We equip small machine rooms that must ride through mains failures. We need a three-phase uninterruptible power supply in a rack cabinet, with its batteries and load distribution inside, to stand in a row of existing racks.

1. Volume is 800 cabinets a year. Works cost should be at most USD 9,000, batteries included.
2. The loads draw up to 18 kVA, 14 kW, at 208/120 V, 60 Hz, with neutral. The mains is 208 V ±10%, three wires and earth. The loads must stay isolated from it, also when the electronics are bypassed.
3. It must carry 14 kW for 20 minutes without mains.
4. The rack pitch is 600 mm and the row is 1,200 mm deep. Doorways are 2,200 mm high. The floor bears 1,200 kg per cabinet.
5. Our staff exchange batteries from the front, without tools, while the loads run. No unit they lift may weigh over 25 kg, or have its grip above 1,450 mm.
6. Protection is IP20. With the front door open and a battery unit out, no finger may reach a live part.
7. Failed power electronics must be replaceable from the front while the loads stay supplied.
8. Three feeders (mains, an optional second supply, output) lie on the floor and come in from the rear. They are 26 to 32 mm thick, with lugs for M8.
9. Load cords come from an overhead tray to five NEMA L21-20 outlets.
10. The room is at 0 to 40 °C. Heat given off at full load must stay under 2,000 W.
11. The room's emergency stop has three break contacts. It must cut mains and loads even if the control electronics are dead.
12. All doors and removable sides must lock with a key.

The designer's answer:

**What the load asks for**

18 kVA at 208 V is 18,000 / (1.73 × 208) = 50 A a phase. I rate the cabinet at the next usual size, 20 kVA and 16 kW, or 55.5 A. At 93% efficiency, 14 kW for 20 minutes takes 14 / 0.93 / 3 = 5.0 kWh from the battery. Lead-acid gives only about half its nominal energy at that rate, so I need at least 10 kWh nominal.

**Isolation that also covers the bypass**

High-frequency isolation inside the converters would be lighter, but a bypass goes round it. A 60 Hz transformer isolates both paths, and its star secondary makes the missing neutral. On the output side it would also draw its loss, about 600 W, from the battery. So it stands at the input, and its secondary feeds converters and bypass alike.

Its limbs are 90 × 160 mm. With 45 turns at 229 V the flux density is 229 / (4.44 × 60 × 45 × 0.0144) = 1.33 T over the gross section. At 208 V the 150 kg core loses about 480 W, the windings 120 W.

**A battery that can lose a piece**

One string of thirty-two 36 Ah blocks would hold the same energy as my choice, but lifting out one block would leave half of the converters without a battery. I take 160 standard 12 V 7.2 Ah blocks: 160 × 12 × 7.2 = 13.8 kWh. Eight make a cartridge, four cartridges make a row of ±192 V about neutral, and five rows work in parallel. Pulling a cartridge drops half of one row.

Eight blocks weigh 20 kg, and the case brings this to about 23 kg. Ten blocks would reach 25 kg before any case. The price is 140 links between blocks to fit by hand.

A cartridge slides on its shelf for 200 mm until a lanced tab stops it. The middle of its blocks is then still 86 mm behind the shelf's edge. It must be lifted 3.5 mm to come free. Its two pins sit 15 mm deep in cells of 9.4 mm bore, too narrow for a finger.

**Stacking by weight and reach**

The transformer stands on the floor plate, the battery rows come above it, and the power electronics go on top. If the electronics, 542 mm high, sat below the batteries, the top grip would rise from 1,287 to 1,829 mm. Four cartridges at 109 mm pitch take 434 mm of the 446 mm between the walls, which suits a 19-inch cage in a 600 mm cabinet. Switchgear and terminals face the rear.

**Two half-size converters a phase**

One 56 A converter a phase would need its own heavy chokes and a larger board. Two of 28 A let a single board and sink serve six places, which helps the cost. The left one handles the minus half of the battery, the right one the plus half.

Both sit on one deck, a drawer with a blind-mate plug. The socket floats 2 mm each way. A deck is 422 mm wide and passes between face bars 426 mm apart.

Each converter's sink has its own 120 mm fan. I expect 550 m³/h through the six, so 1,240 W warms the air by 1,240 / (0.153 × 1,206) = 6.7 K. Three 80 mm fans blow over the transformer.

**Keeping the loads alive**

Thyristors take over on overload or fault. For repair, a make-before-break switch at the rear joins the bypass fuses straight to the output and cuts off converters and thyristors. Two breakers, at mains and output, have releases fed by the line they cut, so the emergency stop needs no control supply. Its third contact drops the converter and battery contactors.

**Frame, cage and castors**

The outer frame is welded from folded 2 mm steel on 3 mm base beams, with 6 mm plates at the castors. Hanging the shelves straight on it would mean wiring inside a closed box. Instead a separate cage is wired on the bench and lowered in, with 45 mm between wall and side beam. Uprights and shims then fill that gap.

Batteries and transformer put the centre of mass about 430 mm behind the frame's front. On level ground each front castor, rated at 350 kg, therefore carries about 1,041 × (960 − 430) / 924 / 2 = 299 kg. Over a sill two may carry everything, so the 460 kg of batteries travel separately: 581 / 2 = 291 kg.

**Feeders and cords**

The base beams leave 36 mm above the floor, enough for a 32 mm feeder. At the rear the floor plate steps up to 190 mm, which gives the cables height to bend into three M40 glands. Load cords leave through a brushed slot in the roof.

**Where tooling pays**

- Cartridge trays, fronts and lids run at 16,000 a year and get press dies.
- Frame members and plain panels, at 800 to 3,200 a year, are laser-cut and folded. Dies of that length would not pay.
- Slotted covers, shelves and decks are turret-punched, which also forms their stops and cable-tie bridges.
- Sinks are extruded, so their fins taper from root to tip.
- Cartridge connectors are moulded in flame-retardant polycarbonate. Their clips taper 4° a side so that the mould halves shut on them without slides.
- Breakers, contactors, fans, fuses, transistor modules, castors and locks are bought.

**Order of assembly**

1. Weld and coat the frame; fit castors, feet and floor plate.
2. Wind and stack the transformer, lower it in and bolt it down.
3. Wire the cage, lower it over the transformer, connect the leads, and fit uprights and shims.
4. Slide in the phase decks; fit faceplate, rear panels and roof.
5. Load the cartridges from the bottom up, then hang doors and side panels.
6. Test insulation, earth bond and full load.

**Check against the brief**

1. Cost: not costed; a priced parts list must be held against the USD 9,000 before release. Standard battery blocks, one converter design for six places and few dies serve it.
2. Load and isolation: rated 20 kVA, 16 kW; to be tested. A second supply must bring its own isolation: an unearthed star winding of the same vector group. Does the buyer have one?
3. Runtime: about 27 minutes estimated at 14 kW with new, warm blocks; to be tested. At 0 °C and worn to 80% they give about 27 × 0.8 × 0.8 = 17, a miss. Blocks of 9 Ah in the same case size would give 17 × 9 / 7.2 = 21, if a cartridge then stays within 25 kg.
4. Size and mass: met at nominal size with the door shut. 600 mm wide with nothing to spare for weld scatter, 1,075 mm deep over display and rear locks, 1,995 mm high on its castors, 1,041 kg. The frame must become narrower by that scatter, which thinner shims allow. The front door swings past the 600 mm as it opens, so the neighbouring racks' fronts must not stand ahead of this frame. Is that so in the buyer's row?
5. Battery exchange: weight, height and access without tools are met, with about 23 kg a cartridge; exchange under load is to be tested. The top grip stays under 1,310 mm, even on raised feet and lifted over the stop.
6. IP20 and finger safety: to be tested. The door's 13.5 mm holes pass the 12.5 mm test ball, so protection rests on the panels, guards and cartridge fronts behind it.
7. Replacement from the front: missed for the bypass thyristors, which sit behind a rear cover, and for the filter boards, whose deck is screwed in from the sides. Would the buyer take a cabinet about 138 mm taller, with both on a fourth drawer, or exchange them in a planned stop? The converters do come out at the front; the transfer without a break is to be tested. A deck weighs about 20 kg and the top one sits at 1,728 mm, so this takes two people. Will the buyer's own staff lift decks? Then all three miss the 1,450 mm limit, and a lifting device must be found. The capacitors need about five minutes to discharge first. Each deck must get a catch that stops it while its rails still carry it, and a label that says to wait, and to measure the capacitors before touching its boards.
8. Feeders: met, with glands for 22 to 32 mm and M8 studs, provided that a 32 mm feeder may bend on a radius of four diameters. Do the buyer's allow that? If they need five, glands and floor step must move.
9. Outlets: met, five.
10. Heat: about 1,240 + 600 = 1,840 W, and some 120 W more from the core at 229 V; to be tested. Air over the transformer may warm by 19 K, just below the lowest battery row. In a room at 40 °C that makes 59 °C, too hot to charge lead-acid safely. Three 120 mm fans, of 185 m³/h instead of 64, must bring the rise down to 19 × 64 / 185 = 7 K, which has to be tested, as does charging at 47 °C. Above what the blocks' maker allows, a second battery probe there must stop the charging, and an emptied battery then stays empty until the air cools. That would miss the 20 minutes, so the maker must allow 47 °C, or the warm air needs a duct past the batteries.
11. Emergency stop: to be tested.
12. Locks: met on every door and side panel.

The castors have no brakes, so the cabinet must be set on its feet. Chocks for its wheels must come with it, as 581 kg can roll away before the feet are down. Large sheet blanks need their edges brushed by hand. The steel post that holds the decks' sockets stands on insulating supports and still needs an earth lead.

**Charged decks, warm batteries, a cabinet that rolls**

The model that follows has none of these changes yet. Its release waits for all of them but the fourth drawer, for the post's earth lead, and for the buyer's answers, which also decide on that drawer.

design.py (build123d, millimetres) builds the pieces and their assembly, and ends with product, the parts list, where each made piece names the folder of its shop programs. Its other words: bodies: what moves as one, the first standing still; joins: how the copies of a body hold; joints: a tree, each at 0 in the pose drawn; stops: copies that meet at the end of a range; order: each copy with the way it comes from, and how far; show: about six seconds of the product at work; yearly: how many are made in a year; spec: the ratings, loads, sizes and flows of such a product; drives: what moves each axis; tools: tool points with their payload; harnesses: wires and cables with their ends, holds and runs, cut to length. Part 1 of 7:

FILE: design.py
"""Three-phase 20 kVA online UPS in a rack cabinet, with isolation transformer, five battery rows and output distribution."""

import functools
import math
from collections import namedtuple

from build123d import *


VOLTS, AMPS, HZ = 208, 55.5, 60
DRAFT, CORE_DRAFT, CELL_DRAFT = 1, 2.5, 0.6  # degrees, on mouldings, the cores of die castings and the battery connector
ROOT_R, CAST_R = 0.6, 0.4  # inside corners of mouldings and of die castings
CAST_WALL = 2.2

# Frame. y = 0 is the front face of the posts.
HALF_W, DEPTH, HEIGHT = 300, 996, 1995
MID_Y = DEPTH / 2
FRAME_T = 2
BASE_Z = (36, 72)
BASE_Y = (-18, 132)
BASE_T = 3
BASE_HOLE_X, BASE_HOLE_Z = 131, 49  # for the bolt-down brackets
CORNER_X, CORNER_T = (172, 296), 6
BEARER_W, BEARER_T = 60, 4
POST_W, POST_D = 48, 25
POST_RETURN, REBATE_X, REBATE_Y = 14, 16, 45
OPENING_X = HALF_W - POST_W
BEAM_HALF = MID_Y - POST_D
BEAM_W, BEAM_LIP = 30, 26
SILL_Z, MIDDLE_BEAM_Z, TOP_BEAM_Z = (BASE_Z[0], 137), (968, 1071), (1902, HEIGHT)
BEAM_SCREW_Y, BEAM_SCREW_IN = 66, 15
BEAM_SCREW_Z = (SILL_Z[1] - BEAM_SCREW_IN, TOP_BEAM_Z[0] + BEAM_SCREW_IN)
SHIM_W, SHIM_T, FLOAT_HOLE = 20, 2, 8  # the uprights are packed out to the beams, and take up the weldment's scatter in wide holes
CLINCH_BODY, CLINCH_SHANK = (8.7, 2), (6.4, 0.9)  # self-clinching nut M5: diameter and height
HEAD_H, HEAD_D, LEDGE_DROP, LEDGE_Y = 33, POST_D, 12, 52
STRUT_Y, STRUT_Z = (968, 993), (1000, 1030)
ROOF_T, ROOF_HALF = 1.2, (269, 468)
ROOF_SCREW_X, ROOF_SCREW_Y, ROOF_PILOT = 200, 43, 3.3  # the screws cut through the coat and so earth the roof
CORD_SLOT_W, CORD_SLOT_Y, BRUSH_L = 300, 911, 58  # passes the loads' cords with their plugs
CAP_T = 10
EARTH_TAB, EARTH_TAB_T = (6.3, 14, 11), 0.8  # blade, foot, height
PANEL_TAB_Y, PANEL_TAB_IN, RAIL_TAB, REAR_TAB_X, REAR_TAB_Z = -340, 69, (-200, -11), 225, 110  # a panel's tab is at the edge that meets the middle beam
BEAM_TAB_Y, FRONT_BASE_TAB, REAR_BASE_TAB = -260, (-238, 50), (150, 960)  # twin tabs on the frame
BEARER_EARTH_X, FLOOR_WINDOW = -185, (24, 70)  # the frame's earth screw stands in a window of the floor plate

# Castors and levelling feet
CASTOR_X, CASTOR_Y, CASTOR_TRAIL = 208, 36, 22
CASTOR_TURNS = (0, 40, 0, 0)
CASTOR_H = BASE_Z[1] - BASE_T - CORNER_T
WHEEL_D, WHEEL_W, AXLE_D, AXLE_HEAD = 50, 44, 10, 16
FOOT_X, FOOT_Y, FOOT_Z, FOOT_D = 281, POST_D / 2, 14, 28
FOOT_PITCH, FOOT_NUT_Z, FOOT_L = 1.75, 20, 90  # M12
FOOT_LIFT = 7  # how far the feet raise the castors off the floor
E_CLIP_GROOVE, E_CLIP_D, E_CLIP_T = 9, 18.5, 1.1  # DIN 6799; it keeps a foot from running out of its nut
E_CLIP_Z = BASE_Z[1] + FOOT_LIFT
WELD_NUT_FLATS, WELD_NUT_H = 19, 10  # DIN 929 M12

# Side panels
PANEL_T, PANEL_W, PANEL_H = 1.2, 942, 829
PANEL_X = HALF_W - 0.5
PANEL_D = PANEL_X - (HALF_W - REBATE_X)
PANEL_Z = (SILL_Z[1], MIDDLE_BEAM_Z[1])
TAB_Y, TAB_W, TAB_L, TAB_SLOT_X = 300, 30, 12, (-17.1, -13.6)
PANEL_STIFFENER_L = 900
PANEL_TILT = 15  # until its tabs bind in their slots
LATCH_W, LATCH_H, LATCH_DOWN, LATCH_RIM = 48, 76, 52, 1.5
SLIDER_W, SLIDER_Z, FINGER_H = 36, (-23, 7), 14
SIDE_LOCK, SIDE_LOCK_D, SIDE_LOCK_L = [(0, 27.5)], 11, 9
BOLT_X, BOLT_W, BOLT_THROW = (-13.5, -10.5), 20, 11

# Doors
DOOR_Z, DOOR_T, DOOR_BEND, DOOR_GAP, DOOR_X = 78, 1.5, 3, 3, 297
DOOR_H = HEIGHT - DOOR_Z
MESH_X, MESH_Y, MESH_R, MESH_T = 219, -38, 1054, 1
STILE_ROOT, STILE_CREST, STILE_CORNER, CREST_R = (MESH_X, -17), (248, -37), (DOOR_X, -30), 12
STILE_RETURN = 20
STILE_SLOPE = (STILE_CORNER[1] - STILE_CREST[1]) / (STILE_CORNER[0] - STILE_CREST[0])
MESH_PITCH, MESH_ROW, MESH_HOLE = 15, 13, 13.5
MESH_COLUMNS, MESH_BANDS, MESH_FIRST = 29, 71, 29  # a band is two rows
DOOR_RAIL_H = 18
BRACE_Y, BRACE_H = -13, 40
BADGE_X, BADGE_Z, BADGE_H, BADGE_T = (-212, -110), 1959, 33, 1.5
HINGE_X, HINGE_OUT, HINGE_Z = 290, 13, (430, 1660)
HINGE_T, HINGE_W, HINGE_PIN, HINGE_WASHER, HINGE_LIFT = 5, 10, 6, 1.6, 16
HINGE_TAIL, ANTI_LIFT_X, ANTI_LIFT_PILOT = 21, 273, 5  # a screw from inside the post stands over the upper lug's tail until the door is open
ANTI_LIFT_Z = HINGE_Z[1] + HINGE_WASHER + HINGE_T + 4
DOOR_SWING, REAR_SWING = 123, 180
BUFFER_X, BUFFER_Z = 286, (300, 1800)
REAR_DOOR_Y, REAR_DOOR_IN = 1016, 1.5
REAR_LOCK_X, REAR_LOCK_Z = 30, 1060

# Swing handle. Its own y runs into the stile, its origin is on the spindle.
HANDLE_X, HANDLE_Z = 275, 1095
HOUSING_W, HOUSING_Z, HOUSING_H, HOOD_H, HOOD_Z = 32, (-134, 28), 9, 17, (11, 14)
HOOD_CORE, HOOD_CORE_H, STOP_RIB = (23, 11), 11, (9.8, 5)
HOUSING_FLOOR, HOUSING_BOSS, HOUSING_SCREW_Z, HOUSING_THREAD = 2.7, 24, (18, -70), 6.5
LEVER_W, LEVER_L, LEVER_Y = 20, 141, (-18, -7)
PIVOT_Y, PIVOT_D, LEVER_LIFT = -12, 3, 30
SPINDLE_D, SPINDLE_PLAY, SPINDLE_COLLAR, COLLAR_T, SPINDLE_FLATS, SPINDLE_THREAD = 8, 0.08, 11, 2, 6, 10
TONGUE_W, TONGUE_T, TONGUE_R = 10, 7, 3
CAM_Y, CAM_W, CAM_L = (20, 23), 14, 32
SPINDLE_END = CAM_Y[1] - 0.2
KEEPER_T, KEEPER_HOOK = 3, (-24, -16.8)
LOCK_Z, LOCK_D, LOCK_PLUG = -102, 15, 10

# Display pod
POD_Z, POD_A, POD_B, POD_Y, POD_R = 1429, 249, 43, -56.5, 1890
POD_WALL = 2.5
POD_STANDOFF = (5.4, 25, 3.6)  # diameter, length and bore
POD_BOSS_D, POD_PILOT, POD_PILOT_L = 6.2, 2.8, 8
POD_BOSS_Y = BRACE_Y + DOOR_T - POD_STANDOFF[1]
POD_BOSS_X, POD_CABLE_X = (MESH_R * math.sin(k * MESH_PITCH / MESH_R) for k in (13, -6))  # each passes through a hole of the mesh
POD_BOSS_Z = DOOR_Z + MESH_FIRST + 102 * MESH_ROW - POD_Z
POD_SCREWS = [(-POD_BOSS_X, POD_BOSS_Z), (POD_BOSS_X, POD_BOSS_Z)]
POD_BUSH = (12.7, 10.5, 26)  # lines the way of the display lead through brace and mesh: outside, bore, length
FASCIA_W, FASCIA_H, FASCIA_Y, FASCIA_T = 203, 44, -54.5, 2
BOARD_T = 1.6
DISPLAY_BOARD_Y, DISPLAY_BOARD, DISPLAY_PILOT_L = -46.5, (196, 72), 6
DISPLAY_SCREWS = [(x, z) for x in (-88, 88) for z in (-31, 31)]
LCD_BOARD, LCD_FRAME, LCD_VIEW, LCD_FRONT = (98, 60), (96.8, 39.5), (77, 25.2), 7.6
LAMP_X, LAMP_PITCH, LAMP_D = -58, 9, 3
ARROW_X, ARROW_SIZE = 62, (16, 32)
KEY_X, KEY_SIZE, KEY_PITCH = 82.5, (12, 8.5), 11.5
KEY_SWITCH_H, MEMBRANE_T = 2.6, 0.8
MEMBRANE_Y, PIPE_BAR_T = DISPLAY_BOARD_Y - KEY_SWITCH_H - 1, 1.5

# Inner cage: 19 inch rack, opening 450, holes 465 apart, panels 482.6
CAGE_T, COVER_T = 2, 1.5
RACK_X, RACK_HOLE_X, RACK_PANEL_X, RACK_U, RACK_Z = 225, 232.5, 241.3, 44.45, 134
FRONT_Y = 88
REAR_Y = DEPTH - FRONT_Y
BAY_X = RACK_X - CAGE_T
CAGE_Z = (BASE_Z[1], 1962)
UPRIGHT_LEGS, UPRIGHT_HOLE = (40, 36), 6.6  # wide holes under the flanges of the M5 screws take up the scatter over a wall's height
WALL_Y = (92, DEPTH - 92)
WALL_SCREW_Y, WALL_SCREW_Z, FACE_BAR_SCREW_Z = 112, (200, 930), (1480, 1830)
SIDE_FLANGE, SIDE_SCREW = 24, 15  # all that spans between the walls
FLOOR_Z = BASE_Z[1] + CAGE_T
ENTRY_X, ENTRY_Y, ENTRY_D = (-140, 0, 140), 760, 40.3  # gland hole M40
ENTRY_STEP_Y, ENTRY_Z = 700, 190  # the floor steps up: feeders come in under the rear base beam and rise at four diameters or more
GLAND_D, GLAND_THREAD, GLAND_BORE, GLAND_FLATS, GLAND_NUT = 40, 14, 32, 53, (50, 9.5)  # gland M40
SIGNAL_D, WALL_ENTRIES, UPRIGHT_ENTRY = 20.3, [(300, 1915), (850, 700)], (246, 1932)  # for the signal cables
CLIP_UNITS, CLIP_REACH, CLIP_BORE, CLIP_T = (33, 36, 38), 10, 7, 1
BAY_COVER_TOP, BAY_COVER_UNITS, BAY_FOOT_X, BAY_FOOT_Y = 461, (0, 6), 132, 75
BAY_FAN_X, BAY_FAN_Z = (-126, 0, 126), 414

# Fans: side, depth, screw square, flange, duct, hub, blades, strut depth
BIG_FAN = dict(side=120, depth=38, pitch=105, flange=5, duct=115.6, hub=54, blades=5, strut=4.5, rings=(10, 6, 9))
SMALL_FAN = dict(side=80, depth=25, pitch=71.5, flange=4, duct=76.4, hub=35, blades=7, strut=3, rings=(8, 7.5, 5))
GUARD_WIRE = 1.6

# Battery shelves and cartridges. A cartridge's origin is the middle of its lower front edge.
ROW_PITCH, CARTRIDGE_PITCH = 182, 109
ROW_Z = [479 + ROW_PITCH * k for k in range(5)]
CARTRIDGE_X = [CARTRIDGE_PITCH * (k - 1.5) for k in range(4)]
SHELF_LIP, SHELF_HOLE_X = 16, (-213, -109, 109, 213)
SHELF_END, SHELF_SCREW_Y, STIFFENER_Y = 696, (170, 400, 630), 390
STOP_Y, GUIDE_Y, STOP_W, STOP_H, STOP_PLAY = 22, 526, 30, 3.5, 0.3  # the faces of two tabs that stop a cartridge, out and home
CARTRIDGE_TRAVEL, GUIDE_L, GUIDE_MOUTH = 200, 32, 76  # at the stop its weight is still well inside the shelf
NOTCH_ROOF_Z, NOTCH_ROOF_L = STOP_H + 1.5, 41  # the tray's rear wall folds forward over the guide notch, up to the last block
SIDE_GUIDE, SIDE_GUIDE_H, SIDE_GUIDE_Y = (30, 6), 5.5, (110, 360)  # ribs in the walls keep the outer cartridges straight
TRAY_W, TRAY_H = 107, 158
TRAY_L, TRAY_T, TRAY_EDGE = 590, 1, 50
RIB_X, RIB_H, RIB_SIZE = 31, 3, (8, 110)
LID_SCREW_X, LID_SCREW_Y, LINER_T = 45, TRAY_L / 2, 0.25
FRONT_W, FRONT_T, FRONT_FLANGE = 104, 1.5, 14
GRIP_D, GRIP_Y, GRIP_Z, CHEEK_Z, CHEEK_R = 18, -51, 80, (55, 145), 12
GRIP_WALL = 1
BLOCK_SIZE, BLOCK_TAB_Y, BLOCK_TAB_Z = (94, 65, 151), 22, 128  # 12 V 7.2 Ah, tabs 6.35
BLOCK_Y = [56.5 + 65.5 * k for k in range(8)]
PLUG_Z, PLUG_L, PLUG_TAIL, PIN_X, PIN_D = 80, 18, 13, 10, 4
CELL_D, CELL_BORE, CELL_FLOOR, FUNNEL_L, PIN_RECESS = 13.4, 9.4, -10, 4.5, 15  # each pin is sunk in a cell that no finger enters
CELL_NOSE, PLUG_FLOAT, OVERTRAVEL = 15.6, 1.4, 2  # the plug slides up and down in the tray, the socket sideways in the backplane
PLUG_ARM, PLUG_WINDOW, SOCKET_ARM, BARB = 23.5, CELL_D + 2 * (ROOT_R + PLUG_FLOAT), 17, 0.7
SOCKET_TUBE, SOCKET_NOSE, SOCKET_TAIL, CONTACT_RECESS = 9, -30, 8, 2.5
CONTACT_D, CONTACT_L, CONTACT_TAIL, CONTACT_GRIP, BARREL_D = 6, 13, 14, 0.2, 4.6
PIN_SEAT, CONTACT_SEAT, CONTACT_LAND, CONTACT_PRESS = (-PLUG_TAIL, CELL_FLOOR), 3, 2, 0.08  # both seats are knurled
CONTACT_Y = SOCKET_NOSE + CONTACT_RECESS + CONTACT_L
SOCKET_SHOULDER = CONTACT_Y + CONTACT_SEAT
SLIT_W, SLIT_ROOT, PIN_TAIL_D = 0.6, 3.5, 3.6
CLIP_L, CLIP_GAP_L, CLIP_W = 12.5, 11, 10
CLIP_TAPER = 4  # degrees a side; the halves of the mould shut on each other flush with these sides
CARTRIDGE_FUSE_Z, FUSE_TAG_X, CARTRIDGE_LEADS = 20, 14, [(30, -20), (30, 20)]  # from the middle between the pins; minus, plus
BACKPLANE_Y = FRONT_Y + TRAY_L + PLUG_L + OVERTRAVEL + 2
BACKPLANE_Z, BACKPLANE_SCREW_Z = (463, 1389), (640, 1260)
BAR_W, BAR_T, INSULATOR_H = 20, 5, 30
BAR_Y = BACKPLANE_Y + CAGE_T + INSULATOR_H
TAP_W, TAP_MOUTH, TAP_PITCH = 15, 11, 18  # conductor clamps
BATTERY_BAR_X, BATTERY_BAR_Z, INSULATOR_Z = 200, (925, 1110), (940, 1095)  # minus on the left, plus on the right
*ROW_TAP_Z, MAIN_TAP_Z = [972 + TAP_PITCH * k for k in range(6)]  # behind windows of the gear plate
NEUTRAL_FOOT, NEUTRAL_INSULATOR_Z, NEUTRAL_TAP_Z = 392, (500, INSULATOR_Z[1]), (402, 422, 442, 462)  # star point, outlets, output, bypass
MONITOR_AT, MONITOR_W, MONITOR_EAR, MONITOR_SCREW_Z = (170, ROW_TAP_Z[2]), 16, 3, 53  # reads the current of each row
PROBE_AT, PROBE_D, PROBE_L, PROBE_T = (140, 1350), 5, 24, 1  # reads the warmth behind the top row

# Power section
POWER_Z = (1395, 1937)
RAIL_Y, RAIL_X, RAIL_H, RAIL_LEG = 58, 221, 20, 14
STRIP_SCREW_X, STRIP_SCREW_Z = (-152.5, -33, 33, 152.5), 9
RIVET_X, RIVET_Y = [30.5 * (k - 6.5) for k in range(14) if k != 6], 71
LOWER_RIVET_X = RIVET_X[::6]
FACE_Y, FACE_Z = 100, (1412, 1920)
FACE_SCREW_X, FACE_SCREW_Z = 218, [1446 + 147 * k for k in range(4)]
FACE_BAR = (10, 20)
RESET_HOLE, PORT_PINHOLE, CARD_PINHOLE, PINHOLE_D = (-34, 1843), (-77, 1903), (-4.5, -5), 3
COLUMN_X = (-134.5, 57.5)
DECK_PITCH = 138
FAN_Z = [1518 + DECK_PITCH * k for k in range(3)]
DECK_Z = [z - 66 for z in FAN_Z]  # one deck a phase
CONTROL_Z = DECK_Z[-1] + DECK_PITCH
DECK_Y, DECK_LIP, DECK_SCREW_Y = 146, 12, (170, 630)
DECK_HALF, DECK_FRONT, DECK_LOCK = 211, 16, (205, -10)  # a phase deck slides out between the face bars
DECK_RAIL_W, DECK_RAIL_Y, DECK_GUIDE = 25, (DECK_Y + CAGE_T, SHELF_END), 30
DECK_PLUG_AT, DECK_PLUG, DECK_POLE_PITCH = (125, 36), (44, 24), 10  # a drawer connector takes each deck's eight power leads
DECK_PLUG_Y, DECK_SOCKET_Y, DECK_FLOAT = (-20, 26), (-30, 10), 2  # their ends, from the seats of their flanges; the socket floats all round
SOCKET_POST_W, SOCKET_POST_D = 68, (16, 38)  # the deep flange carries the output leads, and screens the signal duct from them
DECK_PLUG_Z = [z + DECK_PLUG_AT[1] for z in DECK_Z]
SINK_H, SINK_BASE, SINK_LEG, SINK_THREAD, FIN_ROOT_R, FIN_TIP_R = 70, 10, 8, 10, 2, 0.7
PHASE_SINK = dict(wide=120, long=220, fins=10, pitch=10, root=3, tip=1.6, thread=6, probe=(0, 35))
BYPASS_SINK = dict(wide=260, long=130, fins=20, pitch=12, root=3.8, tip=2.6, thread=5, probe=(24, 0))  # across the exhaust of the decks
SINK_PROBE = (8, 6, 6)  # across flats, height, stud
SINK_Y, SINK_SCREW_IN = 260, 20
MODULE_Y, MODULE_H, MODULE_HOLES, MODULE_PLATE = (-70, 0, 70), 30, 80, 3  # rectifier, battery leg, inverter; module 34
IGBT_TERMINALS, THYRISTOR_TERMINALS = (-23, 0, 23), (-20, 0, 20)
PHASE_BOARD_X, PHASE_BOARD_Y, PHASE_BOARD_Z = (-60, 120), (-110, 140), SINK_H + MODULE_H
POWER_BOARD_T = 2.4  # phase and filter boards bear a driver's push on their screw terminals
PHASE_NETS = ("RECTIFIER", "CHARGER", "INVERTER", "INVERTER_RETURN", "OUTPUT", "RECTIFIER_RETURN", "INPUT", "CHARGER_RETURN", "BATTERY")
PHASE_PADS = {  # screw terminals
    **{net: (14.5 * k - 52, 132) for k, net in enumerate(PHASE_NETS)},
    **{"NEUTRAL": (110, 132), "LINK_MINUS": (12, 28), "LINK_PLUS": (12, 42)},
}
RIBBON_AT, FAN_HEADER, PROBE_HEADER = (74, -101), (96, -102), (112, 50)
GATE_X, GATE_Y, GATE_TAB, GATE_HOLE = 45, (-13, -8.5, 8.5, 13), (2.8, 0.5), 3  # module 34: tabs G1, E1, E2, G2
LINK_CAPS, LINK_CAP, LINK_PIN_X = [(88, 50 * (k - 1.5)) for k in range(4)], (40, 80), 5
BOARD_POSTS = [(112, -100), (112, 100)]
CHOKE_Y, CHOKE_ROW = 530, (-100, 0, 100)
CHOKE_CORE, CHOKE_COIL = (49, 78, 32), (30, 90, 46)  # bore, outside, height
CHOKE_PAD_T, CHOKE_BAR_T, CHOKE_ENDS = 2, 3, (24, -21)
CHOKE_PAD, CHOKE_BAR, CHOKE_CUP = (104, 304), (40, 280), 29.5
STANDOFF_L, STANDOFF_D = 12, 4.2
CONTROL_BOARD_Z = CONTROL_Z - CAGE_T + STANDOFF_L
CONTROLLER_AT, CONTROLLER = (40, 217), (230, 228)
CONTROLLER_HOLES = [(-90, -52), (90, -52), (-90, 24), (75, 24), (-90, 100), (-10, 100), (90, 100)]  # a post near each row of plugs
FILTER_AT, FILTER = [(-105, 556), (105, 556)], (180, 260)
FILTER_HOLES = [(-80, -120), (80, -120), (-25, 123), (25, 123)]  # the rear posts stand at the terminals, between their leads
FILTER_CAPS, FILTER_CAP, FILTER_CAP_LEADS = [(x, -20) for x in (-50, 0, 50)], (35, 58, 45), [(0, 26.25), (0, -26.25)]
FILTER_PAD_Y, MODULE_PAD_X, PRECHARGE_PAD, SENSE_HEADER = 104, 13, (0, 35), (58, -120)  # terminals lie about each phase's capacitor
FILTER_NEUTRAL = (80, 88)
DRIVER_WINDOW = 30  # with the roof off, a driver stands on the filter boards' terminals through the chassis plate
COIL_PLUGS = ("input", "backfeed", "output", "battery", "precharge", "battery precharge")
SUPPLIES = ("Mains supply", "Battery supply", "Bypass supply")
CONTROL_PLUGS = {
    **{name: (106, 92 - 12 * k) for k, name in enumerate(("power off", *COIL_PLUGS, *SUPPLIES, "switch", "bypass probe", "probe"))},
    **{f"gates {k}": (16 + 22 * k, 104) for k in range(3)},
    **{"bypass sense": (-50, 104), "input sense": (-88, 66), "output sense": (-88, 48)},
    **{"display": (-107, 83), "card": (-107, 25), "monitor": (106, -78), "bypass amps": (106, -93)},
}
SENSE_PITCH = 7.62  # of the plug that brings the bypass voltages
SIGNAL_JACK_X, SERVICE_PORT = -38, (-64, 1903)
RIBBON_Y = DECK_Y - 15
JACK = (16, 21, 13.5)  # RJ45
CARD_AT, CARD_PLATE, CARD_SCREW_X = (-145, 1895), (120, 36), 56
CARD_BOARD, CARD_BOARD_Z = (100, 120), -8
CARD_JACK_X, SERIAL_AT, SERIAL_SCREW_X = 28, (-32, 6), 12.5  # nine-pin D
SLOT_AT, SLOT_SCREW_X, SLOT_FOOT = (CARD_AT[0], FACE_Y + CARD_BOARD[1]), 60, 3
LINK_BAR_X, LINK_BAR_Z, SUPPORT_Z = 56, (1425, 1890), (1440, 1875)  # battery minus on the left of neutral, plus on the right
FEED_TAP_Z, FILTER_TAP_Z = 1478, 1790
DECK_TAPS = ((LINK_BAR_X, 46), (-LINK_BAR_X, 64), (0, 82))  # plus, minus and neutral: x, and height over the deck's socket; clear of the static bypass
SUPPORT, SUPPORT_THREAD = (25, 20), 13
TRUNK_X, TRUNK_W, TRUNK_D, TRUNK_T, TRUNK_Z, TRUNK_PITCH = 190, 60, 30, 2, (1410, 1890), 25  # ducts: power on the left, signals on the right
BYPASS_Y, BYPASS_Z, BYPASS_SCREW_Y, THYRISTOR_X = 838, 1590, (790, 850), (-84, 0, 84)
SHELF_ENTRY_X, SHELF_ENTRY_D = 186, 50.3  # two three-phase sets pass the bypass shelf at each side
THYRISTOR_GATES, THYRISTOR_TAB_H, THYRISTOR_STRAP = [(-30, -5), (-30, 5)], 8, (32, 12, 2)  # the strap sets the two thyristors back to back

# Isolation transformer, delta 208 V to star 208/120 V, 4.6 V a turn at 1.25 T. Its origin is on the floor plate.
TRANSFORMER_Y = 417
LIMB, STACK, WINDOW_W, WINDOW_H, CORE_Z = 90, 160, 90, 170, 6
LIMB_Y = [(LIMB + WINDOW_W) * k for k in (-1, 0, 1)]
CORE_L = 3 * LIMB + 2 * WINDOW_W
WINDOW_Z = CORE_Z + LIMB
CLAMP_L, CLAMP_W, CLAMP_H, CLAMP_T = 520, 50, 94, 5
COIL_H, COIL_SUPPORT_T, COIL_LEAD_Y = 144, 15, 24
COIL_Z = CLAMP_H + COIL_SUPPORT_T
TOP_CLAMP_Z = COIL_Z + COIL_H + COIL_SUPPORT_T
FORMER, SECONDARY, BARRIER, DUCT, PRIMARY = (1, 3), (3, 17), (17, 18), (18, 26), (26, 40)  # from the limb's faces
DUCT_STICK = (DUCT[1] - DUCT[0], 20)
COIL_SUPPORT_X, LEAD_SLOT = (FORMER[1] + 2, CLAMP_W), (26, 10)
LEAD_SLOT_Y = [y + side * COIL_LEAD_Y for y in LIMB_Y for side in (-1, 1)]
PRIMARY_TURNS, SECONDARY_TURNS, CHOKE_TURNS = 45, 26, 44
YOKE_BOLT_Y, TIE_X, TIE_Y, TIE_L, FLOOR_BOLT_Y = 240, 112, 90, 210, 205
CLAMP_TIE_Y, CLAMP_TIE_IN, CLAMP_TIE_D = (-110, 70, 230), 8, 6.5  # ties go round the edges of the flanges
CLAMP_EARTH = (245, 21)  # the core's earth screw, beyond the end of the yoke

# Rear gear
GEAR_Y, GEAR_Z, GEAR_SCREW_Z = 762, (480, 1370), (540, 1290)
GEAR_FACE = GEAR_Y + CAGE_T
GEAR_WINDOW_W, BATTERY_ENTRY = 26, (148, MAIN_TAP_Z)
FUSE_RAIL_Z, CONTACTOR_RAIL_Z, PRECHARGE_RAIL_Z = 900, 1145, 1345  # with room between them for the leads' bends
DIN_L, GEAR_RAIL_L, DIN_SCREW_X, RAIL_POST_L = 380, 430, 175, 80  # DIN rail 35 x 7.5; posts bring the isolators out through their cover
DIN_T, DIN_BACK = 1, 2  # a rail's metal, and from its back to the back of a device
MOUTH_W, MOUTH_L, TIER_PITCH, NOSE_WINDOW = 9, 12, 12, 46  # a twin terminal has its second mouth nearer the rail
PILOT_W, PILOT_L, PILOT_H = 4.5, 8, 12  # the small terminals of coils, outputs and take-offs
INPUT_X, BACKFEED_X, OUTPUT_X, BATTERY_X, CONTROL_FUSE_X = -100, -44, 44, 100, 157  # contactors and small fuses
OUTPUT_BREAKER_AT, OUTPUT_RAIL_L, OUTPUT_POST_X = (120, 724), 126, 55  # beside the maintenance switch
TERMINAL_Z, TERMINAL_T, STUD_PITCH, STUD_SEAT, TERMINAL_SCREW_Z = 590, 5, 30, 20, 32  # stud M8; mains, bypass, output
STUD_X = [STUD_PITCH * (k - 1.5) for k in range(4)]
STUD_FLATS, STUD_FOOT, STUD_L, STUD_GROOVE, STUD_NECK = 14, 14, 20, (-11, -8), 11
STUD_HEEL_D, STUD_HEEL_R = 13.6, 2.5  # its end is round, and leaves no notch in the moulding's floor
WASHER_T = 2
EARTH_Z, EARTH_X, EARTH_BAR, EARTH_BAR_T = 500, (-60, 0, 60), (296, 25), 8  # stud M8, one for each feeder
EARTH_SCREW_X = {"supplies": -136, "frame": -112, "star": 88, "core": 112, "outlets": 136}  # a screw for each earth lead of the works
EXHAUST_UNITS, TERMINAL_UNITS, SWITCH_UNITS, GEAR_UNITS, OUTLET_UNITS, VENT_UNITS = (0, 7), (8, 12), (13, 15), (16, 22), (23, 29), (30, 40)
VENT_W, VENT_PITCH, VENTS = 5, 11, 37
TAPPED_UNITS = sorted({*BAY_COVER_UNITS, *CLIP_UNITS, *EXHAUST_UNITS, *TERMINAL_UNITS, *SWITCH_UNITS, *GEAR_UNITS, *OUTLET_UNITS, *VENT_UNITS})
SWITCH_Z, SWITCH_BODY, SWITCH_L, SWITCH_SCREWS, SWITCH_TURN = 756, 84, 120, 68, 120
SWITCH_STAGES = [20 * k + 11 - SWITCH_L for k in range(6)]  # three phases, a spacer, the auxiliary contact and the detents
AUXILIARY_STAGE, AUXILIARY_UP = 4, (20, 28)
BUTTON_X, BUTTON_TRAVEL = -110, 4  # 22 mm device
BOX_X, BOX_Z, BOX_D, BOX_EAR = 205, (1140, 1420), 62, 18
OUTLET_SHELF_LEG, OUTLET_SHELF_LIP, OUTLET_SHELF_GAP = 25, 10, 0.5  # the outlets stay on their shelf, wired, when the box comes off
BOX_SCREW_X, BOX_SCREW_Z, BOX_ENTRY = 216, (1185, 1375), (170, 1168)
OUTLET_X, OUTLET_OUT, OUTLET_D, OUTLET_L, OUTLET_T, OUTLET_SCREW_X = [76 * k for k in range(-2, 3)], 30, 46, 42, 3, 28  # NEMA L21-20
BREAKER_Z, BREAKER_W, SPACER_L, RETURN_X = 1230, 53.4, 8, 160  # the earth block stands left of the breakers, the neutral block right
BREAKER_X = [BREAKER_W * k for k in range(-2, 3)]

# Devices on rails: width, height, depth, height of the nose, depth of the shoulders, poles, mouths a pole,
# and small terminals (count, pitch, 1 at the top or -1 at the bottom)
CONTACTOR = (55, 114, 130, 68.4, 91, 3, 2, (2, 7.5, 1))
SMALL_CONTACTOR = (45, 58, 73, 34.8, 51.1, 3, 1, (2, 7.5, -1))
CONTROL_SUPPLY = (40, 125, 113, 110, 100, 3, 2, (4, 7.5, -1))  # two lines and earth; minus and plus, twice
LINE_FUSES = (105, 126, 72, 45, 52, 3, 2, (3, 35, -1))
LINE_BREAKER = (99, 90, 68, 45, 44, 4, 2)  # the fourth pole is its release
BREAKER = (BREAKER_W, 85, 68, 45, 44, 3, 2)
RETURN_BLOCK = (36, 60, 42, 33, 36, 3, 2)
RAIL_TERMINALS = (18.6, 48, 42, 33, 31.5, 3, 2)
ISOLATORS = {  # side by side on the fuse rail
    "Mains breaker": LINE_BREAKER,
    "Input fuse holder": LINE_FUSES,
    "Bypass fuse holder": LINE_FUSES,
    "Battery fuse holder": (70, 126, 72, 45, 52, 2),
    "Start button": (17.8, 85, 68, 45, 44, 1, 2),
    "Power-off terminal": RAIL_TERMINALS,
}
SWITCHGEAR = {  # kind, x, z
    "Control fuse block": ((49.2, 58, 73, 45, 45, 6, 2), [-CONTROL_FUSE_X, CONTROL_FUSE_X], CONTACTOR_RAIL_Z),
    "Earth terminal": (RAIL_TERMINALS, [-194], CONTACTOR_RAIL_Z),
    "Contactor": (CONTACTOR, [INPUT_X, BACKFEED_X, OUTPUT_X], CONTACTOR_RAIL_Z),
    "Battery contactor": (CONTACTOR, [BATTERY_X], CONTACTOR_RAIL_Z),
    "Mains supply": (CONTROL_SUPPLY, [-190], PRECHARGE_RAIL_Z),
    "Bypass supply": (CONTROL_SUPPLY, [-145], PRECHARGE_RAIL_Z),
    "Battery supply": (CONTROL_SUPPLY, [150], PRECHARGE_RAIL_Z),
    "Precharge contactor": (SMALL_CONTACTOR, [INPUT_X], PRECHARGE_RAIL_Z),
    "Battery precharge contactor": (SMALL_CONTACTOR, [BATTERY_X], PRECHARGE_RAIL_Z),
    "Precharge resistor": ((36, 85, 68, 45, 44, 2), [56], PRECHARGE_RAIL_Z),
    "Current transformer": ((54, 50, 66), [BACKFEED_X], PRECHARGE_RAIL_Z),
}

# Standard screws and nuts
CLEAR = {3: 3.4, 4: 4.5, 5: 5.5, 6: 6.6, 8: 9, 10: 11, 12: 13.5, 16: 16.5}
PITCH = {3: 0.5, 4: 0.7, 5: 0.8, 6: 1, 8: 1.25, 10: 1.5, 12: 1.75}
PAN_HEAD = {2.9: (5.5, 2.4), 3: (5.6, 2.4), 3.5: (6.6, 2.9), 4: (8, 3.1), 4.2: (8, 3.5), 5: (9.5, 3.7), 6: (12, 4.6), 6.3: (12, 4.6)}
HEAD_WASHER = {4: (10, 1), 5: (12, 1.2), 6: (14, 1.5)}  # a flange or captive washer under a pan head
HEXAGON = {6: (10, 4, 5.2), 8: (13, 5.3, 6.8), 10: (16, 6.4, 8.4), 12: (18, 7.5, 10.8), 16: (24, 10, 14.8)}  # across flats, head, nut

RIGHT, LEFT, BACK, FORE, UP, DOWN = (1, 0, 0), (-1, 0, 0), (0, 1, 0), (0, -1, 0), (0, 0, 1), (0, 0, -1)
CUT = Mode.SUBTRACT
CENTRE = [(0, 0)]


# Patterns of points


def both(size):
    return (-size, size)


def grid(us, vs):
    return [(u, v) for v in vs for u in us]


def row(pitch, count, middle=0):
    return [middle + pitch * (k - (count - 1) / 2) for k in range(count)]


def shifted(points, *origins):
    return [(x + u, y + v) for x, y in origins for u, v in points]


# Tie points. Bridges are lanced from the sheets, in lanes: the axis that the wires follow, then the places on the sheet
BRIDGE = (24, 5, 4)  # length, width, height
FUSED_LANE_Z, CONTROL_LANE_Z, TAP_LANE_Z, STOP_LANE_Z, CONTACT_LANE_Z, FAN_LANE_Z = 1228, 1255, 1081, 832, 780, 378
ROW_LANE_X, EDGE_LANE_X, GATE_LANE_Y = CARTRIDGE_PITCH, 205, 375
WALL_LANES, RISER_LANES = (798, 820, 845, 880), (829, 847)  # y, below and above the contactors
TIE_FACES = {  # the axis across the sheet, its face, and the way that this looks
    "Gear plate": ("y", GEAR_FACE, 1),
    "Backplane": ("y", BACKPLANE_Y + CAGE_T, 1),
    "Distribution plate": ("y", REAR_Y + CAGE_T, 1),
    "Left bay wall": ("x", -BAY_X, 1),
    "Right bay wall": ("x", BAY_X, -1),
    "Phase deck": ("z", DECK_Z[0], 1),
    "Control deck": ("z", CONTROL_Z, 1),
}
BRIDGES = {
    "Gear plate": {
        "studs": ("z", *grid((-165, -15), [700])),
        "behind the fuses": ("z", *grid((-52, 36, 70, 104, 146), [FUSE_RAIL_Z])),
        "risers": ("z", *grid((-4, 22), [1290])),
        "mains tap": ("z", (-125, FUSE_RAIL_Z), (-150, 1020)),
        "bypass tap": ("x", *grid((0, 95), [TAP_LANE_Z])),
        "bay fans": ("z", *grid([-209], (540, 700, 870)), (-180, 1020)),
        "start": ("z", (178, 1000), (195, 1195)),
        "switch contact": ("x", *grid((95, 180), [CONTACT_LANE_Z])),
        "mains stop": ("x", *grid((172, 10, -80), [STOP_LANE_Z])),
        "fused": ("x", *grid((-165, -72, 10, 122), [FUSED_LANE_Z])),
        "control": ("x", *grid((-160, -118, -70, 10, 72, 125, 167), [CONTROL_LANE_Z])),
    },
    "Backplane": {
        "left rows": ("z", *grid([-ROW_LANE_X], (650, 832, 945, 1125, 1196))),
        "right rows": ("z", *grid([ROW_LANE_X], (650, 832, 945, 1125, 1196))),
        "battery minus": ("x", *grid(both(70), [MAIN_TAP_Z])),
        "monitor": ("z", *grid([200], (1200, 1330))),
    },
    "Distribution plate": {
        "feeder earth": ("x", *grid((20, -90), [1150])),
        "neutral": ("x", *grid(row(-76, 4), [1300])),
        "earth": ("x", *grid(row(76, 4), [1325])),
    },
    "Left bay wall": {
        "primary": ("z", *grid(WALL_LANES[:1], (880, 680, 480))),
        "secondary": ("z", *grid(WALL_LANES[1:2], (400, 575, 745))),
        "static bypass": ("z", *grid(RISER_LANES[:1], (1500, 1680))),
        "filter": ("z", *grid(RISER_LANES[1:], (1470, 1700, 1845))),
        "sense": ("z", *grid(WALL_LANES[:1], [1260])),
        "frame earth": ("z", (680, 190)),
        "bay fans": ("y", *grid((240, 470, 700), [FAN_LANE_Z])),
    },
    "Right bay wall": {
        "output neutral": ("z", *grid(WALL_LANES[1:2], (490, 610))),
        "outlet feeder": ("z", *grid(WALL_LANES[2:3], (470, 560, 690))),
        "thermal switch": ("z", *grid(WALL_LANES[3:], (380, 590, 795))),
        "interlocks": ("z", *grid(WALL_LANES[:1], (880, 1110, 1340))),
        "static bypass": ("z", *grid(RISER_LANES[:1], (1500, 1680))),
        "filter": ("z", *grid(RISER_LANES[1:], (1470, 1700, 1845))),
    },
    "Phase deck": {"plug": ("y", (140, 570))},
    "Control deck": {
        "fused": ("y", *grid([-EDGE_LANE_X], (640, 420))),
        "gates": ("x", *grid((-160, -45, 25), [GATE_LANE_Y])),
        "sense": ("x", *grid((110, -10), [405])),
        "control": ("y", *grid([EDGE_LANE_X], (620, 430)), *grid([185], (335, 287, 239, 191))),
        "display": ("x", (-140, WALL_ENTRIES[0][0])),
    },
}
TIE_HOLE_D, TIE_HOLE_PITCH = 5.5, 11  # elsewhere a tie goes through a pair of holes
BRACE_TIE, UPRIGHT_TIE, DISPLAY_TIES = (-185, -4), (-245, 1490), grid((150, 215), [WALL_ENTRIES[0][1]])
REQUEST_TIES = grid([145], (1810, 1550, 1290, 1030, 780)), grid((250, 500, 740), [WALL_ENTRIES[1][1]])
POST_LANE_Y, POST_TIE_Z = 752, (1575, 1700, 1825)  # at slots of the duct; the middle deck's leads lie one pitch further out
SUPPORT_TIES = grid([CLAMP_W - CLAMP_TIE_IN], [side * y for y in CLAMP_TIE_Y[:2] for side in both(1)])  # these pass a coil support too


# Sketches


def pattern(sketch, points):
    return Sketch([Pos(*point) * face for point in points for face in sketch.faces()])


def circles(d, points=CENTRE):
    with BuildSketch() as circle:
        Circle(d / 2)
    return pattern(circle.sketch, points)

def rectangles(w, h, points=CENTRE, r=0):
    with BuildSketch() as rectangle:
        RectangleRounded(w, h, r) if r else Rectangle(w, h)
    return pattern(rectangle.sketch, points)


def ellipses(w, h, points=CENTRE):
    with BuildSketch() as ellipse:
        Ellipse(w / 2, h / 2)
    return pattern(ellipse.sketch, points)


def hexagon(flats, turn=0):
    with BuildSketch() as shape:
        RegularPolygon(flats / 2, 6, major_radius=False, rotation=turn)
    return shape.sketch


def outline(*points):
    with BuildSketch() as shape:
        with BuildLine():
            Polyline(*points, close=True)
        make_face()
    return shape.sketch


def rounded_path(points, radii):
    start = points[0]
    for corner, following, r in zip(points[1:], points[2:], radii):
        before, after = (corner - start).normalized(), (following - corner).normalized()
        setback = r * math.tan(math.radians(before.get_angle(after)) / 2)
        Line(start, corner - before * setback)
        start = corner + after * setback
        TangentArc(corner - before * setback, start, tangent=before)
    Line(start, points[-1])


def folded(points, t, radii=None):
    """Section of bent sheet. The points follow one face, with the metal to their left; inside radii are t unless given."""
    near = [Vector(*point) for point in points]
    ways = [(b - a).normalized() for a, b in zip(near, near[1:])]
    lefts = [Vector(-way.Y, way.X) for way in ways]
    mitres = [lefts[0], *((a + b) / (1 + a.dot(b)) for a, b in zip(lefts, lefts[1:])), lefts[-1]]
    far = [point + mitre * t for point, mitre in zip(near, mitres)]
    outside = [a.cross(b).Z > 0 for a, b in zip(ways, ways[1:])]
    radii = radii or [t] * len(outside)
    with BuildSketch() as section:
        with BuildLine():
            rounded_path(near, [r + t * out for r, out in zip(radii, outside)])
            rounded_path(far, [r + t * (not out) for r, out in zip(radii, outside)])
            Line(near[0], far[0])
            Line(near[-1], far[-1])
        make_face()
    return section.sketch


def bowed(y, radius, half, t):
    """Plan of a bowed wall t thick, whose crown lies at y."""
    with BuildSketch() as plan:
        with Locations((0, y + radius)):
            Circle(radius)
            Circle(radius - t, mode=CUT)
        with Locations((0, y)):
            Rectangle(2 * half, radius / 2, mode=Mode.INTERSECT)
    return plan.sketch


# Features of the part that is being built. A sketch across x lies in (y, z), across y in (x, z), across z in (x, y).


def pad(sketch, axis, start, end, mode=Mode.ADD, draft=0):
    """With draft, in degrees, it narrows from start to end."""
    plane, way = {"x": (Plane.YZ.offset(start), RIGHT), "y": (Plane.XZ.offset(-start), BACK), "z": (Plane.XY.offset(start), UP)}[axis]
    extrude(plane * sketch, amount=abs(end - start), dir=Vector(way) * (end - start), taper=draft, mode=mode)


def pocket(sketch, axis, start, end, draft=0):
    pad(sketch, axis, start, end, CUT, draft)


def holes(d, points, axis, start, end):
    pocket(circles(d, points), axis, start, end)


def blind_threads(d, points, axis, mouth, deep):
    """Tapped from the mouth in the sense of deep, and drilled two pitches further."""
    holes(d, points, axis, mouth, mouth + deep)
    holes(d - PITCH[d], points, axis, mouth, mouth + deep + math.copysign(2 * PITCH[d], deep))


def block(x, y, z, mode=Mode.ADD):
    with Locations((sum(x) / 2, sum(y) / 2, sum(z) / 2)):
        Box(abs(x[1] - x[0]), abs(y[1] - y[0]), abs(z[1] - z[0]), mode=mode)


def turned(*points, mode=Mode.ADD):
    """Revolves a profile of (radius, z) about z."""
    revolve(Plane.XZ * outline(*points), Axis.Z, mode=mode)


def flange(axis, face, t, side, edge, depth, run, ear=0, radius=0):
    """A flange on the side ("x-", "y+", ...) of a sheet across axis. Metal and flange lie from face in the sense of t; an ear turns outward."""
    across, out, way = side[0], int(side[1] + "1"), math.copysign(1, t)
    tip = face + way * depth - (t if ear else 0)
    path = [(edge - out * (3 * abs(t) + radius), face), (edge, face), (edge, tip), *[(edge + out * ear, tip)] * bool(ear)]
    if across > axis:
        path = [point[::-1] for point in path]
    if (out * way > 0) == (across > axis):
        path.reverse()
    pad(folded(path, abs(t), [radius or abs(t)] * (len(path) - 2)), next(a for a in "xyz" if a not in (axis, across)), *run)


def pan(axis, face, t, flanges, ears=None, radius=0, **spans):
    """A sheet with flanges, {"x-": depth, ...}, and notched corners; the spans are its outside sizes."""
    notch = abs(t) + (radius or abs(t))
    flat = {a: (lo + notch * (a + "-" in flanges), hi - notch * (a + "+" in flanges)) for a, (lo, hi) in spans.items()}
    block(**flat, **{axis: (face, face + t)})
    for side, depth in flanges.items():
        run = next(span for a, span in flat.items() if a != side[0])
        flange(axis, face, t, side, spans[side[0]][side[1] == "+"], depth, run, (ears or {}).get(side, 0), radius)


def emboss(size, h, points, top, t, plane=Plane.XY):
    """Forms with 45 degree walls, raised h from a sheet whose face lies top above the plane."""
    for z, mode in ((top, Mode.ADD), (top - t, CUT)):
        extrude(plane.offset(z) * rectangles(size[0] + 2 * h, size[1] + 2 * h, points, h + 2), amount=h, taper=45, mode=mode)


def lanced_tabs(xs, face, way):
    """Tabs that stand square on a level sheet whose top is z = 0. Each is cut from beside its face, in the sense of way."""
    back, heel = face - way * CAGE_T, face - 2 * way * CAGE_T
    with BuildSketch() as tab:
        add(outline((face, -CAGE_T), (face, STOP_H), (back, STOP_H), (back, 0), (heel, 0), (heel, -CAGE_T)))
        fillet(tab.vertices().sort_by_distance((back, 0))[0], CAGE_T / 2)
    pocket(rectangles(STOP_W, STOP_H, grid(xs, [face + way * STOP_H / 2])), "z", -CAGE_T, 0)
    for x in xs:
        pad(tab.sketch, "x", *row(STOP_W, 2, x))


def tie_holes(points, across, axis, start, end):
    """A pair of holes about each point, side by side along its first or second coordinate."""
    pair = [(u, 0)[:: 1 - 2 * across] for u in row(TIE_HOLE_PITCH, 2)]
    holes(TIE_HOLE_D, shifted(pair, *points), axis, start, end)


def tie_bridges(sheet, face, origin=(0, 0)):
    """Raises this sheet's bridges from its face, on ramps of 45 degrees."""
    (long, wide, high), (axis, _, way) = BRIDGE, TIE_FACES[sheet]
    plane, mitre = [a for a in "xyz" if a != axis], CAGE_T / 2 * math.tan(math.radians(45 / 2))
    for half, level, mode in ((long / 2 + mitre, face, Mode.ADD), (long / 2 - mitre, face - way * CAGE_T, CUT)):
        with BuildPart(mode=Mode.PRIVATE) as ridges:
            for along, *points in BRIDGES[sheet].values():
                across = next(a for a in plane if a != along)
                for point in points:
                    at = {a: c - datum for a, c, datum in zip(plane, point, origin)}
                    ramps = [(at[along] + u, level + way * v) for u, v in ((-half, 0), (high - half, high), (half - high, high), (half, 0))]
                    pad(outline(*(corner if along < axis else corner[::-1] for corner in ramps)), across, *row(wide, 2, at[across]))
        add(ridges.part, mode=mode)


def above(heights, datum):
    return [z - datum for z in heights]


def unit_z(unit):
    return RACK_Z + RACK_U * unit


# Frame


def make_base_beam():
    high, half = BASE_Z[1] - BASE_Z[0], HALF_W - FRAME_T
    with BuildPart() as beam:
        pad(folded([(BASE_Y[1], 0), (BASE_Y[1], high), (BASE_Y[0], high), (BASE_Y[0], 0)], BASE_T), "x", -half, half)
        holes(CLEAR[16], grid(both(CASTOR_X), [CASTOR_Y]), "z", 0, high)
        holes(CLEAR[12], grid(both(FOOT_X), [FOOT_Y]), "z", 0, high)
        holes(5, grid(both(BAY_FOOT_X), [BAY_FOOT_Y]), "z", 0, high)
        holes(CLEAR[6], grid(both(BASE_HOLE_X), [BASE_HOLE_Z - BASE_Z[0]]), "y", BASE_Y[0], 0)
    return beam.part


def make_corner_plate():
    with BuildPart() as plate:
        block(above(CORNER_X, CASTOR_X), (BASE_Y[0] + 2 * BASE_T, BASE_Y[1] - 2 * BASE_T), both(CORNER_T / 2))
        fillet(plate.edges().filter_by(Axis.Z), 3)
        holes(CLEAR[16], [(0, CASTOR_Y)], "z", *both(CORNER_T))
        holes(CLEAR[12], [(FOOT_X - CASTOR_X, FOOT_Y)], "z", *both(CORNER_T))
    return plate.part


def make_bearer():
    low, side = BASE_Z[0] + FRAME_T - BASE_Z[1], BEARER_W / 2
    with BuildPart() as bearer:
        pad(folded([(side, low), (side, 0), (-side, 0), (-side, low)], BEARER_T), "x", *both(HALF_W - 2 * FRAME_T))
        holes(CLEAR[10], grid(both(TIE_X), [0]), "z", -BEARER_T, 0)
        holes(6, [(BEARER_EARTH_X, 0)], "z", -BEARER_T, 0)
    return bearer.part


def make_right_post():
    with BuildPart() as post:
        pad(folded([(-POST_W, POST_RETURN), (-POST_W, 0), (0, 0), (0, POST_D), (-REBATE_X, POST_D), (-REBATE_X, REBATE_Y)], FRAME_T), "z", 0, HEIGHT - BASE_Z[1])
        for low, high in (SILL_Z, MIDDLE_BEAM_Z, TOP_BEAM_Z):  # the rebate gives way to the side beams
            block((-BEAM_W, 1.5 * FRAME_T - REBATE_X), (POST_D - 2 * FRAME_T, REBATE_Y), above((low - 3, high + 3), BASE_Z[1]), CUT)
        holes(ANTI_LIFT_PILOT, [(ANTI_LIFT_X - HALF_W, ANTI_LIFT_Z - BASE_Z[1])], "y", 0, FRAME_T)
    return post.part


def make_left_post():
    with BuildPart() as post:
        mirror(make_right_post(), Plane.YZ)
    return post.part


def make_post_cap():  # takes an M10 lifting eye, for the cabinet without its batteries
    with BuildPart() as cap:
        pad(rectangles(POST_W - 2 * FRAME_T, POST_D - 2 * FRAME_T, r=3), "z", -CAP_T, 0)
        holes(10, CENTRE, "z", -CAP_T, 0)
    return cap.part


def make_earth_tab():
    wide, foot, high = EARTH_TAB
    with BuildPart() as tab:
        pad(folded([(-foot, 0), (0, 0), (0, high)], EARTH_TAB_T), "x", *both(wide / 2))
    return tab.part


def make_frame_earth_tab():
    wide, foot, high = EARTH_TAB
    with BuildPart() as tab:
        pad(folded([(-foot / 2, high), (-foot / 2, 0), (foot / 2, 0), (foot / 2, high)], EARTH_TAB_T), "x", *both(wide / 2))
    return tab.part


def beam_screw_holes(z):
    holes(CLINCH_SHANK[0], grid(both(MID_Y - BEAM_SCREW_Y), [z]), "x", -BEAM_W, FRAME_T - BEAM_W)


def tab_slots(top):
    pocket(rectangles(TAB_SLOT_X[1] - TAB_SLOT_X[0], TAB_W + 1, grid([sum(TAB_SLOT_X) / 2], both(TAB_Y))), "z", top - FRAME_T, top)


def make_sill():
    high, toe = SILL_Z[1] - SILL_Z[0], BASE_Z[1] - BASE_Z[0]
    upper = [(0, high), (-BEAM_W, high), (-BEAM_W, high - BEAM_LIP)]
    between = MID_Y - BASE_Y[1] - 1
    with BuildPart() as sill:
        block((-FRAME_T, 0), both(MID_Y - BASE_Y[0]), (0, toe))  # its toes close the ends of the base beams
        fillet(sill.edges().filter_by(Axis.X).group_by(Axis.Z)[-1], 2 * BASE_T)
        block((-FRAME_T, 0), both(between + FRAME_T), (0, 2.5 * FRAME_T), CUT)
        pad(folded([(0, toe), *upper], FRAME_T), "y", *both(BEAM_HALF))
        pad(folded([(-BEAM_W, 0), (0, 0), (0, toe)], FRAME_T), "y", *both(between))
        beam_screw_holes(high - BEAM_SCREW_IN)
        tab_slots(high)
    return sill.part


def side_beam(high):
    pad(folded([(-BEAM_W, BEAM_LIP), (-BEAM_W, 0), (0, 0), (0, high), (-BEAM_W, high), (-BEAM_W, high - BEAM_LIP)], FRAME_T), "y", *both(BEAM_HALF))
    pocket(rectangles(3.6, BOLT_W + 2, [(PANEL_X - HALF_W + sum(BOLT_X) / 2, 0)]), "z", 0, FRAME_T)  # for the latch bolt


def make_middle_beam():
    with BuildPart() as beam:
        side_beam(MIDDLE_BEAM_Z[1] - MIDDLE_BEAM_Z[0])
        tab_slots(MIDDLE_BEAM_Z[1] - MIDDLE_BEAM_Z[0])
    return beam.part


def make_top_beam():
    with BuildPart() as beam:
        side_beam(TOP_BEAM_Z[1] - TOP_BEAM_Z[0])
        beam_screw_holes(BEAM_SCREW_IN)
    return beam.part


def make_head_beam():
    with BuildPart() as beam:
        pad(folded([(LEDGE_Y, -LEDGE_DROP), (HEAD_D, -LEDGE_DROP), (HEAD_D, 0), (0, 0), (0, -HEAD_H)], FRAME_T), "x", *both(OPENING_X))
        holes(ROOF_PILOT, grid(both(ROOF_SCREW_X), [ROOF_SCREW_Y]), "z", -HEAD_H, 0)
        block(both(CORD_SLOT_W / 2), (HEAD_D - FRAME_T, LEDGE_Y), (-HEAD_H, FRAME_T - LEDGE_DROP), CUT)  # the ledge gives way to the cords
    return beam.part


def make_rear_strut():  # the cams of the rear doors turn behind it
    with BuildPart() as strut:
        pad(folded([(STRUT_Y[0] - STRUT_Y[1], 0), (0, 0), (0, STRUT_Z[1] - STRUT_Z[0])], FRAME_T), "x", *both(OPENING_X))
    return strut.part


def make_hinge_bracket():
    with BuildPart() as bracket:
        block(both(HINGE_W / 2), (0, HINGE_OUT), (-HINGE_T, 0))
        pad(circles(HINGE_W), "z", -HINGE_T, 0)
        holes(HINGE_PIN - 0.02, CENTRE, "z", -HINGE_T, 0)
    return bracket.part


def make_hinge_lug():
    wall = DOOR_X - DOOR_T - HINGE_X
    with BuildPart() as lug:
        block((-wall, HINGE_TAIL), both(wall), (0, HINGE_T))
        fillet(lug.edges().filter_by(Axis.Z), DOOR_BEND)
        holes(HINGE_PIN + 0.2, CENTRE, "z", 0, HINGE_T)
    return lug.part


def make_keeper():
    with BuildPart() as keeper:
        block((-KEEPER_T, 0), (KEEPER_HOOK[0], POST_RETURN), (-24, 8))
        block((-KEEPER_T, 0), (KEEPER_HOOK[1], -8), (-CAM_W / 2 - 1, 8), CUT)
        chamfer(keeper.edges().filter_by(Axis.X).group_by(Axis.Z)[-1], 2.5)
    return keeper.part


def make_roof():
    x, y = ROOF_HALF
    with BuildPart() as roof:
        block(both(x - 3 * ROOF_T), both(y), (0, ROOF_T))
        for side, edge in (("x-", -x), ("x+", x)):
            flange("z", ROOF_T, -ROOF_T, side, edge, 15, both(y))
        holes(CLEAR[4], grid(both(ROOF_SCREW_X), both(MID_Y - ROOF_SCREW_Y)), "z", 0, ROOF_T)
        block(both(CORD_SLOT_W / 2), (CORD_SLOT_Y - MID_Y, y), (0, ROOF_T), CUT)
    return roof.part


def make_brush_strip():  # closes the roof's slot round the cords
    with BuildPart() as brush:
        pad(outline((-15, 0), (0, 0), (0, 1), (BRUSH_L, 1.5), (BRUSH_L, 3.5), (0, 4), (0, 5), (-6, 5), (-6, 1.5), (-15, 1.5)), "x", *both(CORD_SLOT_W / 2))
    return brush.part


def make_castor_stem():
    with BuildPart() as stem:
        turned((0, -6), (28, -6), (28, -2), (26, 0), (8, 0), (8, 27), (7, 28), (0, 28))
    return stem.part


def make_castor_fork():
    crown, inner, axle = CASTOR_H - 6, WHEEL_W / 2 + 0.5, (-CASTOR_TRAIL, WHEEL_D / 2)
    with BuildPart() as fork:
        pad(circles(56), "z", crown - 4, crown)
        block(both(inner + 3), (-20, 22), (crown - 4, crown))
        for x in (-inner - 3, inner):
            pad(outline((22, crown), (-20, crown), (axle[0] - 10, axle[1] + 3), (axle[0] + 6, axle[1] - 8), (22, crown - 8)), "x", x, x + 3)
            pad(circles(22, [axle]), "x", x, x + 3)
        pad(circles(AXLE_D, [axle]), "x", *both(inner))
        for side in both(1):  # the axle's riveted ends
            pad(circles(AXLE_HEAD, [axle]), "x", side * (inner + 3), side * (inner + 5), draft=30)
            holes(AXLE_D - 3, [axle], "x", side * (inner + 3), side * (inner + 5))
    return fork.part
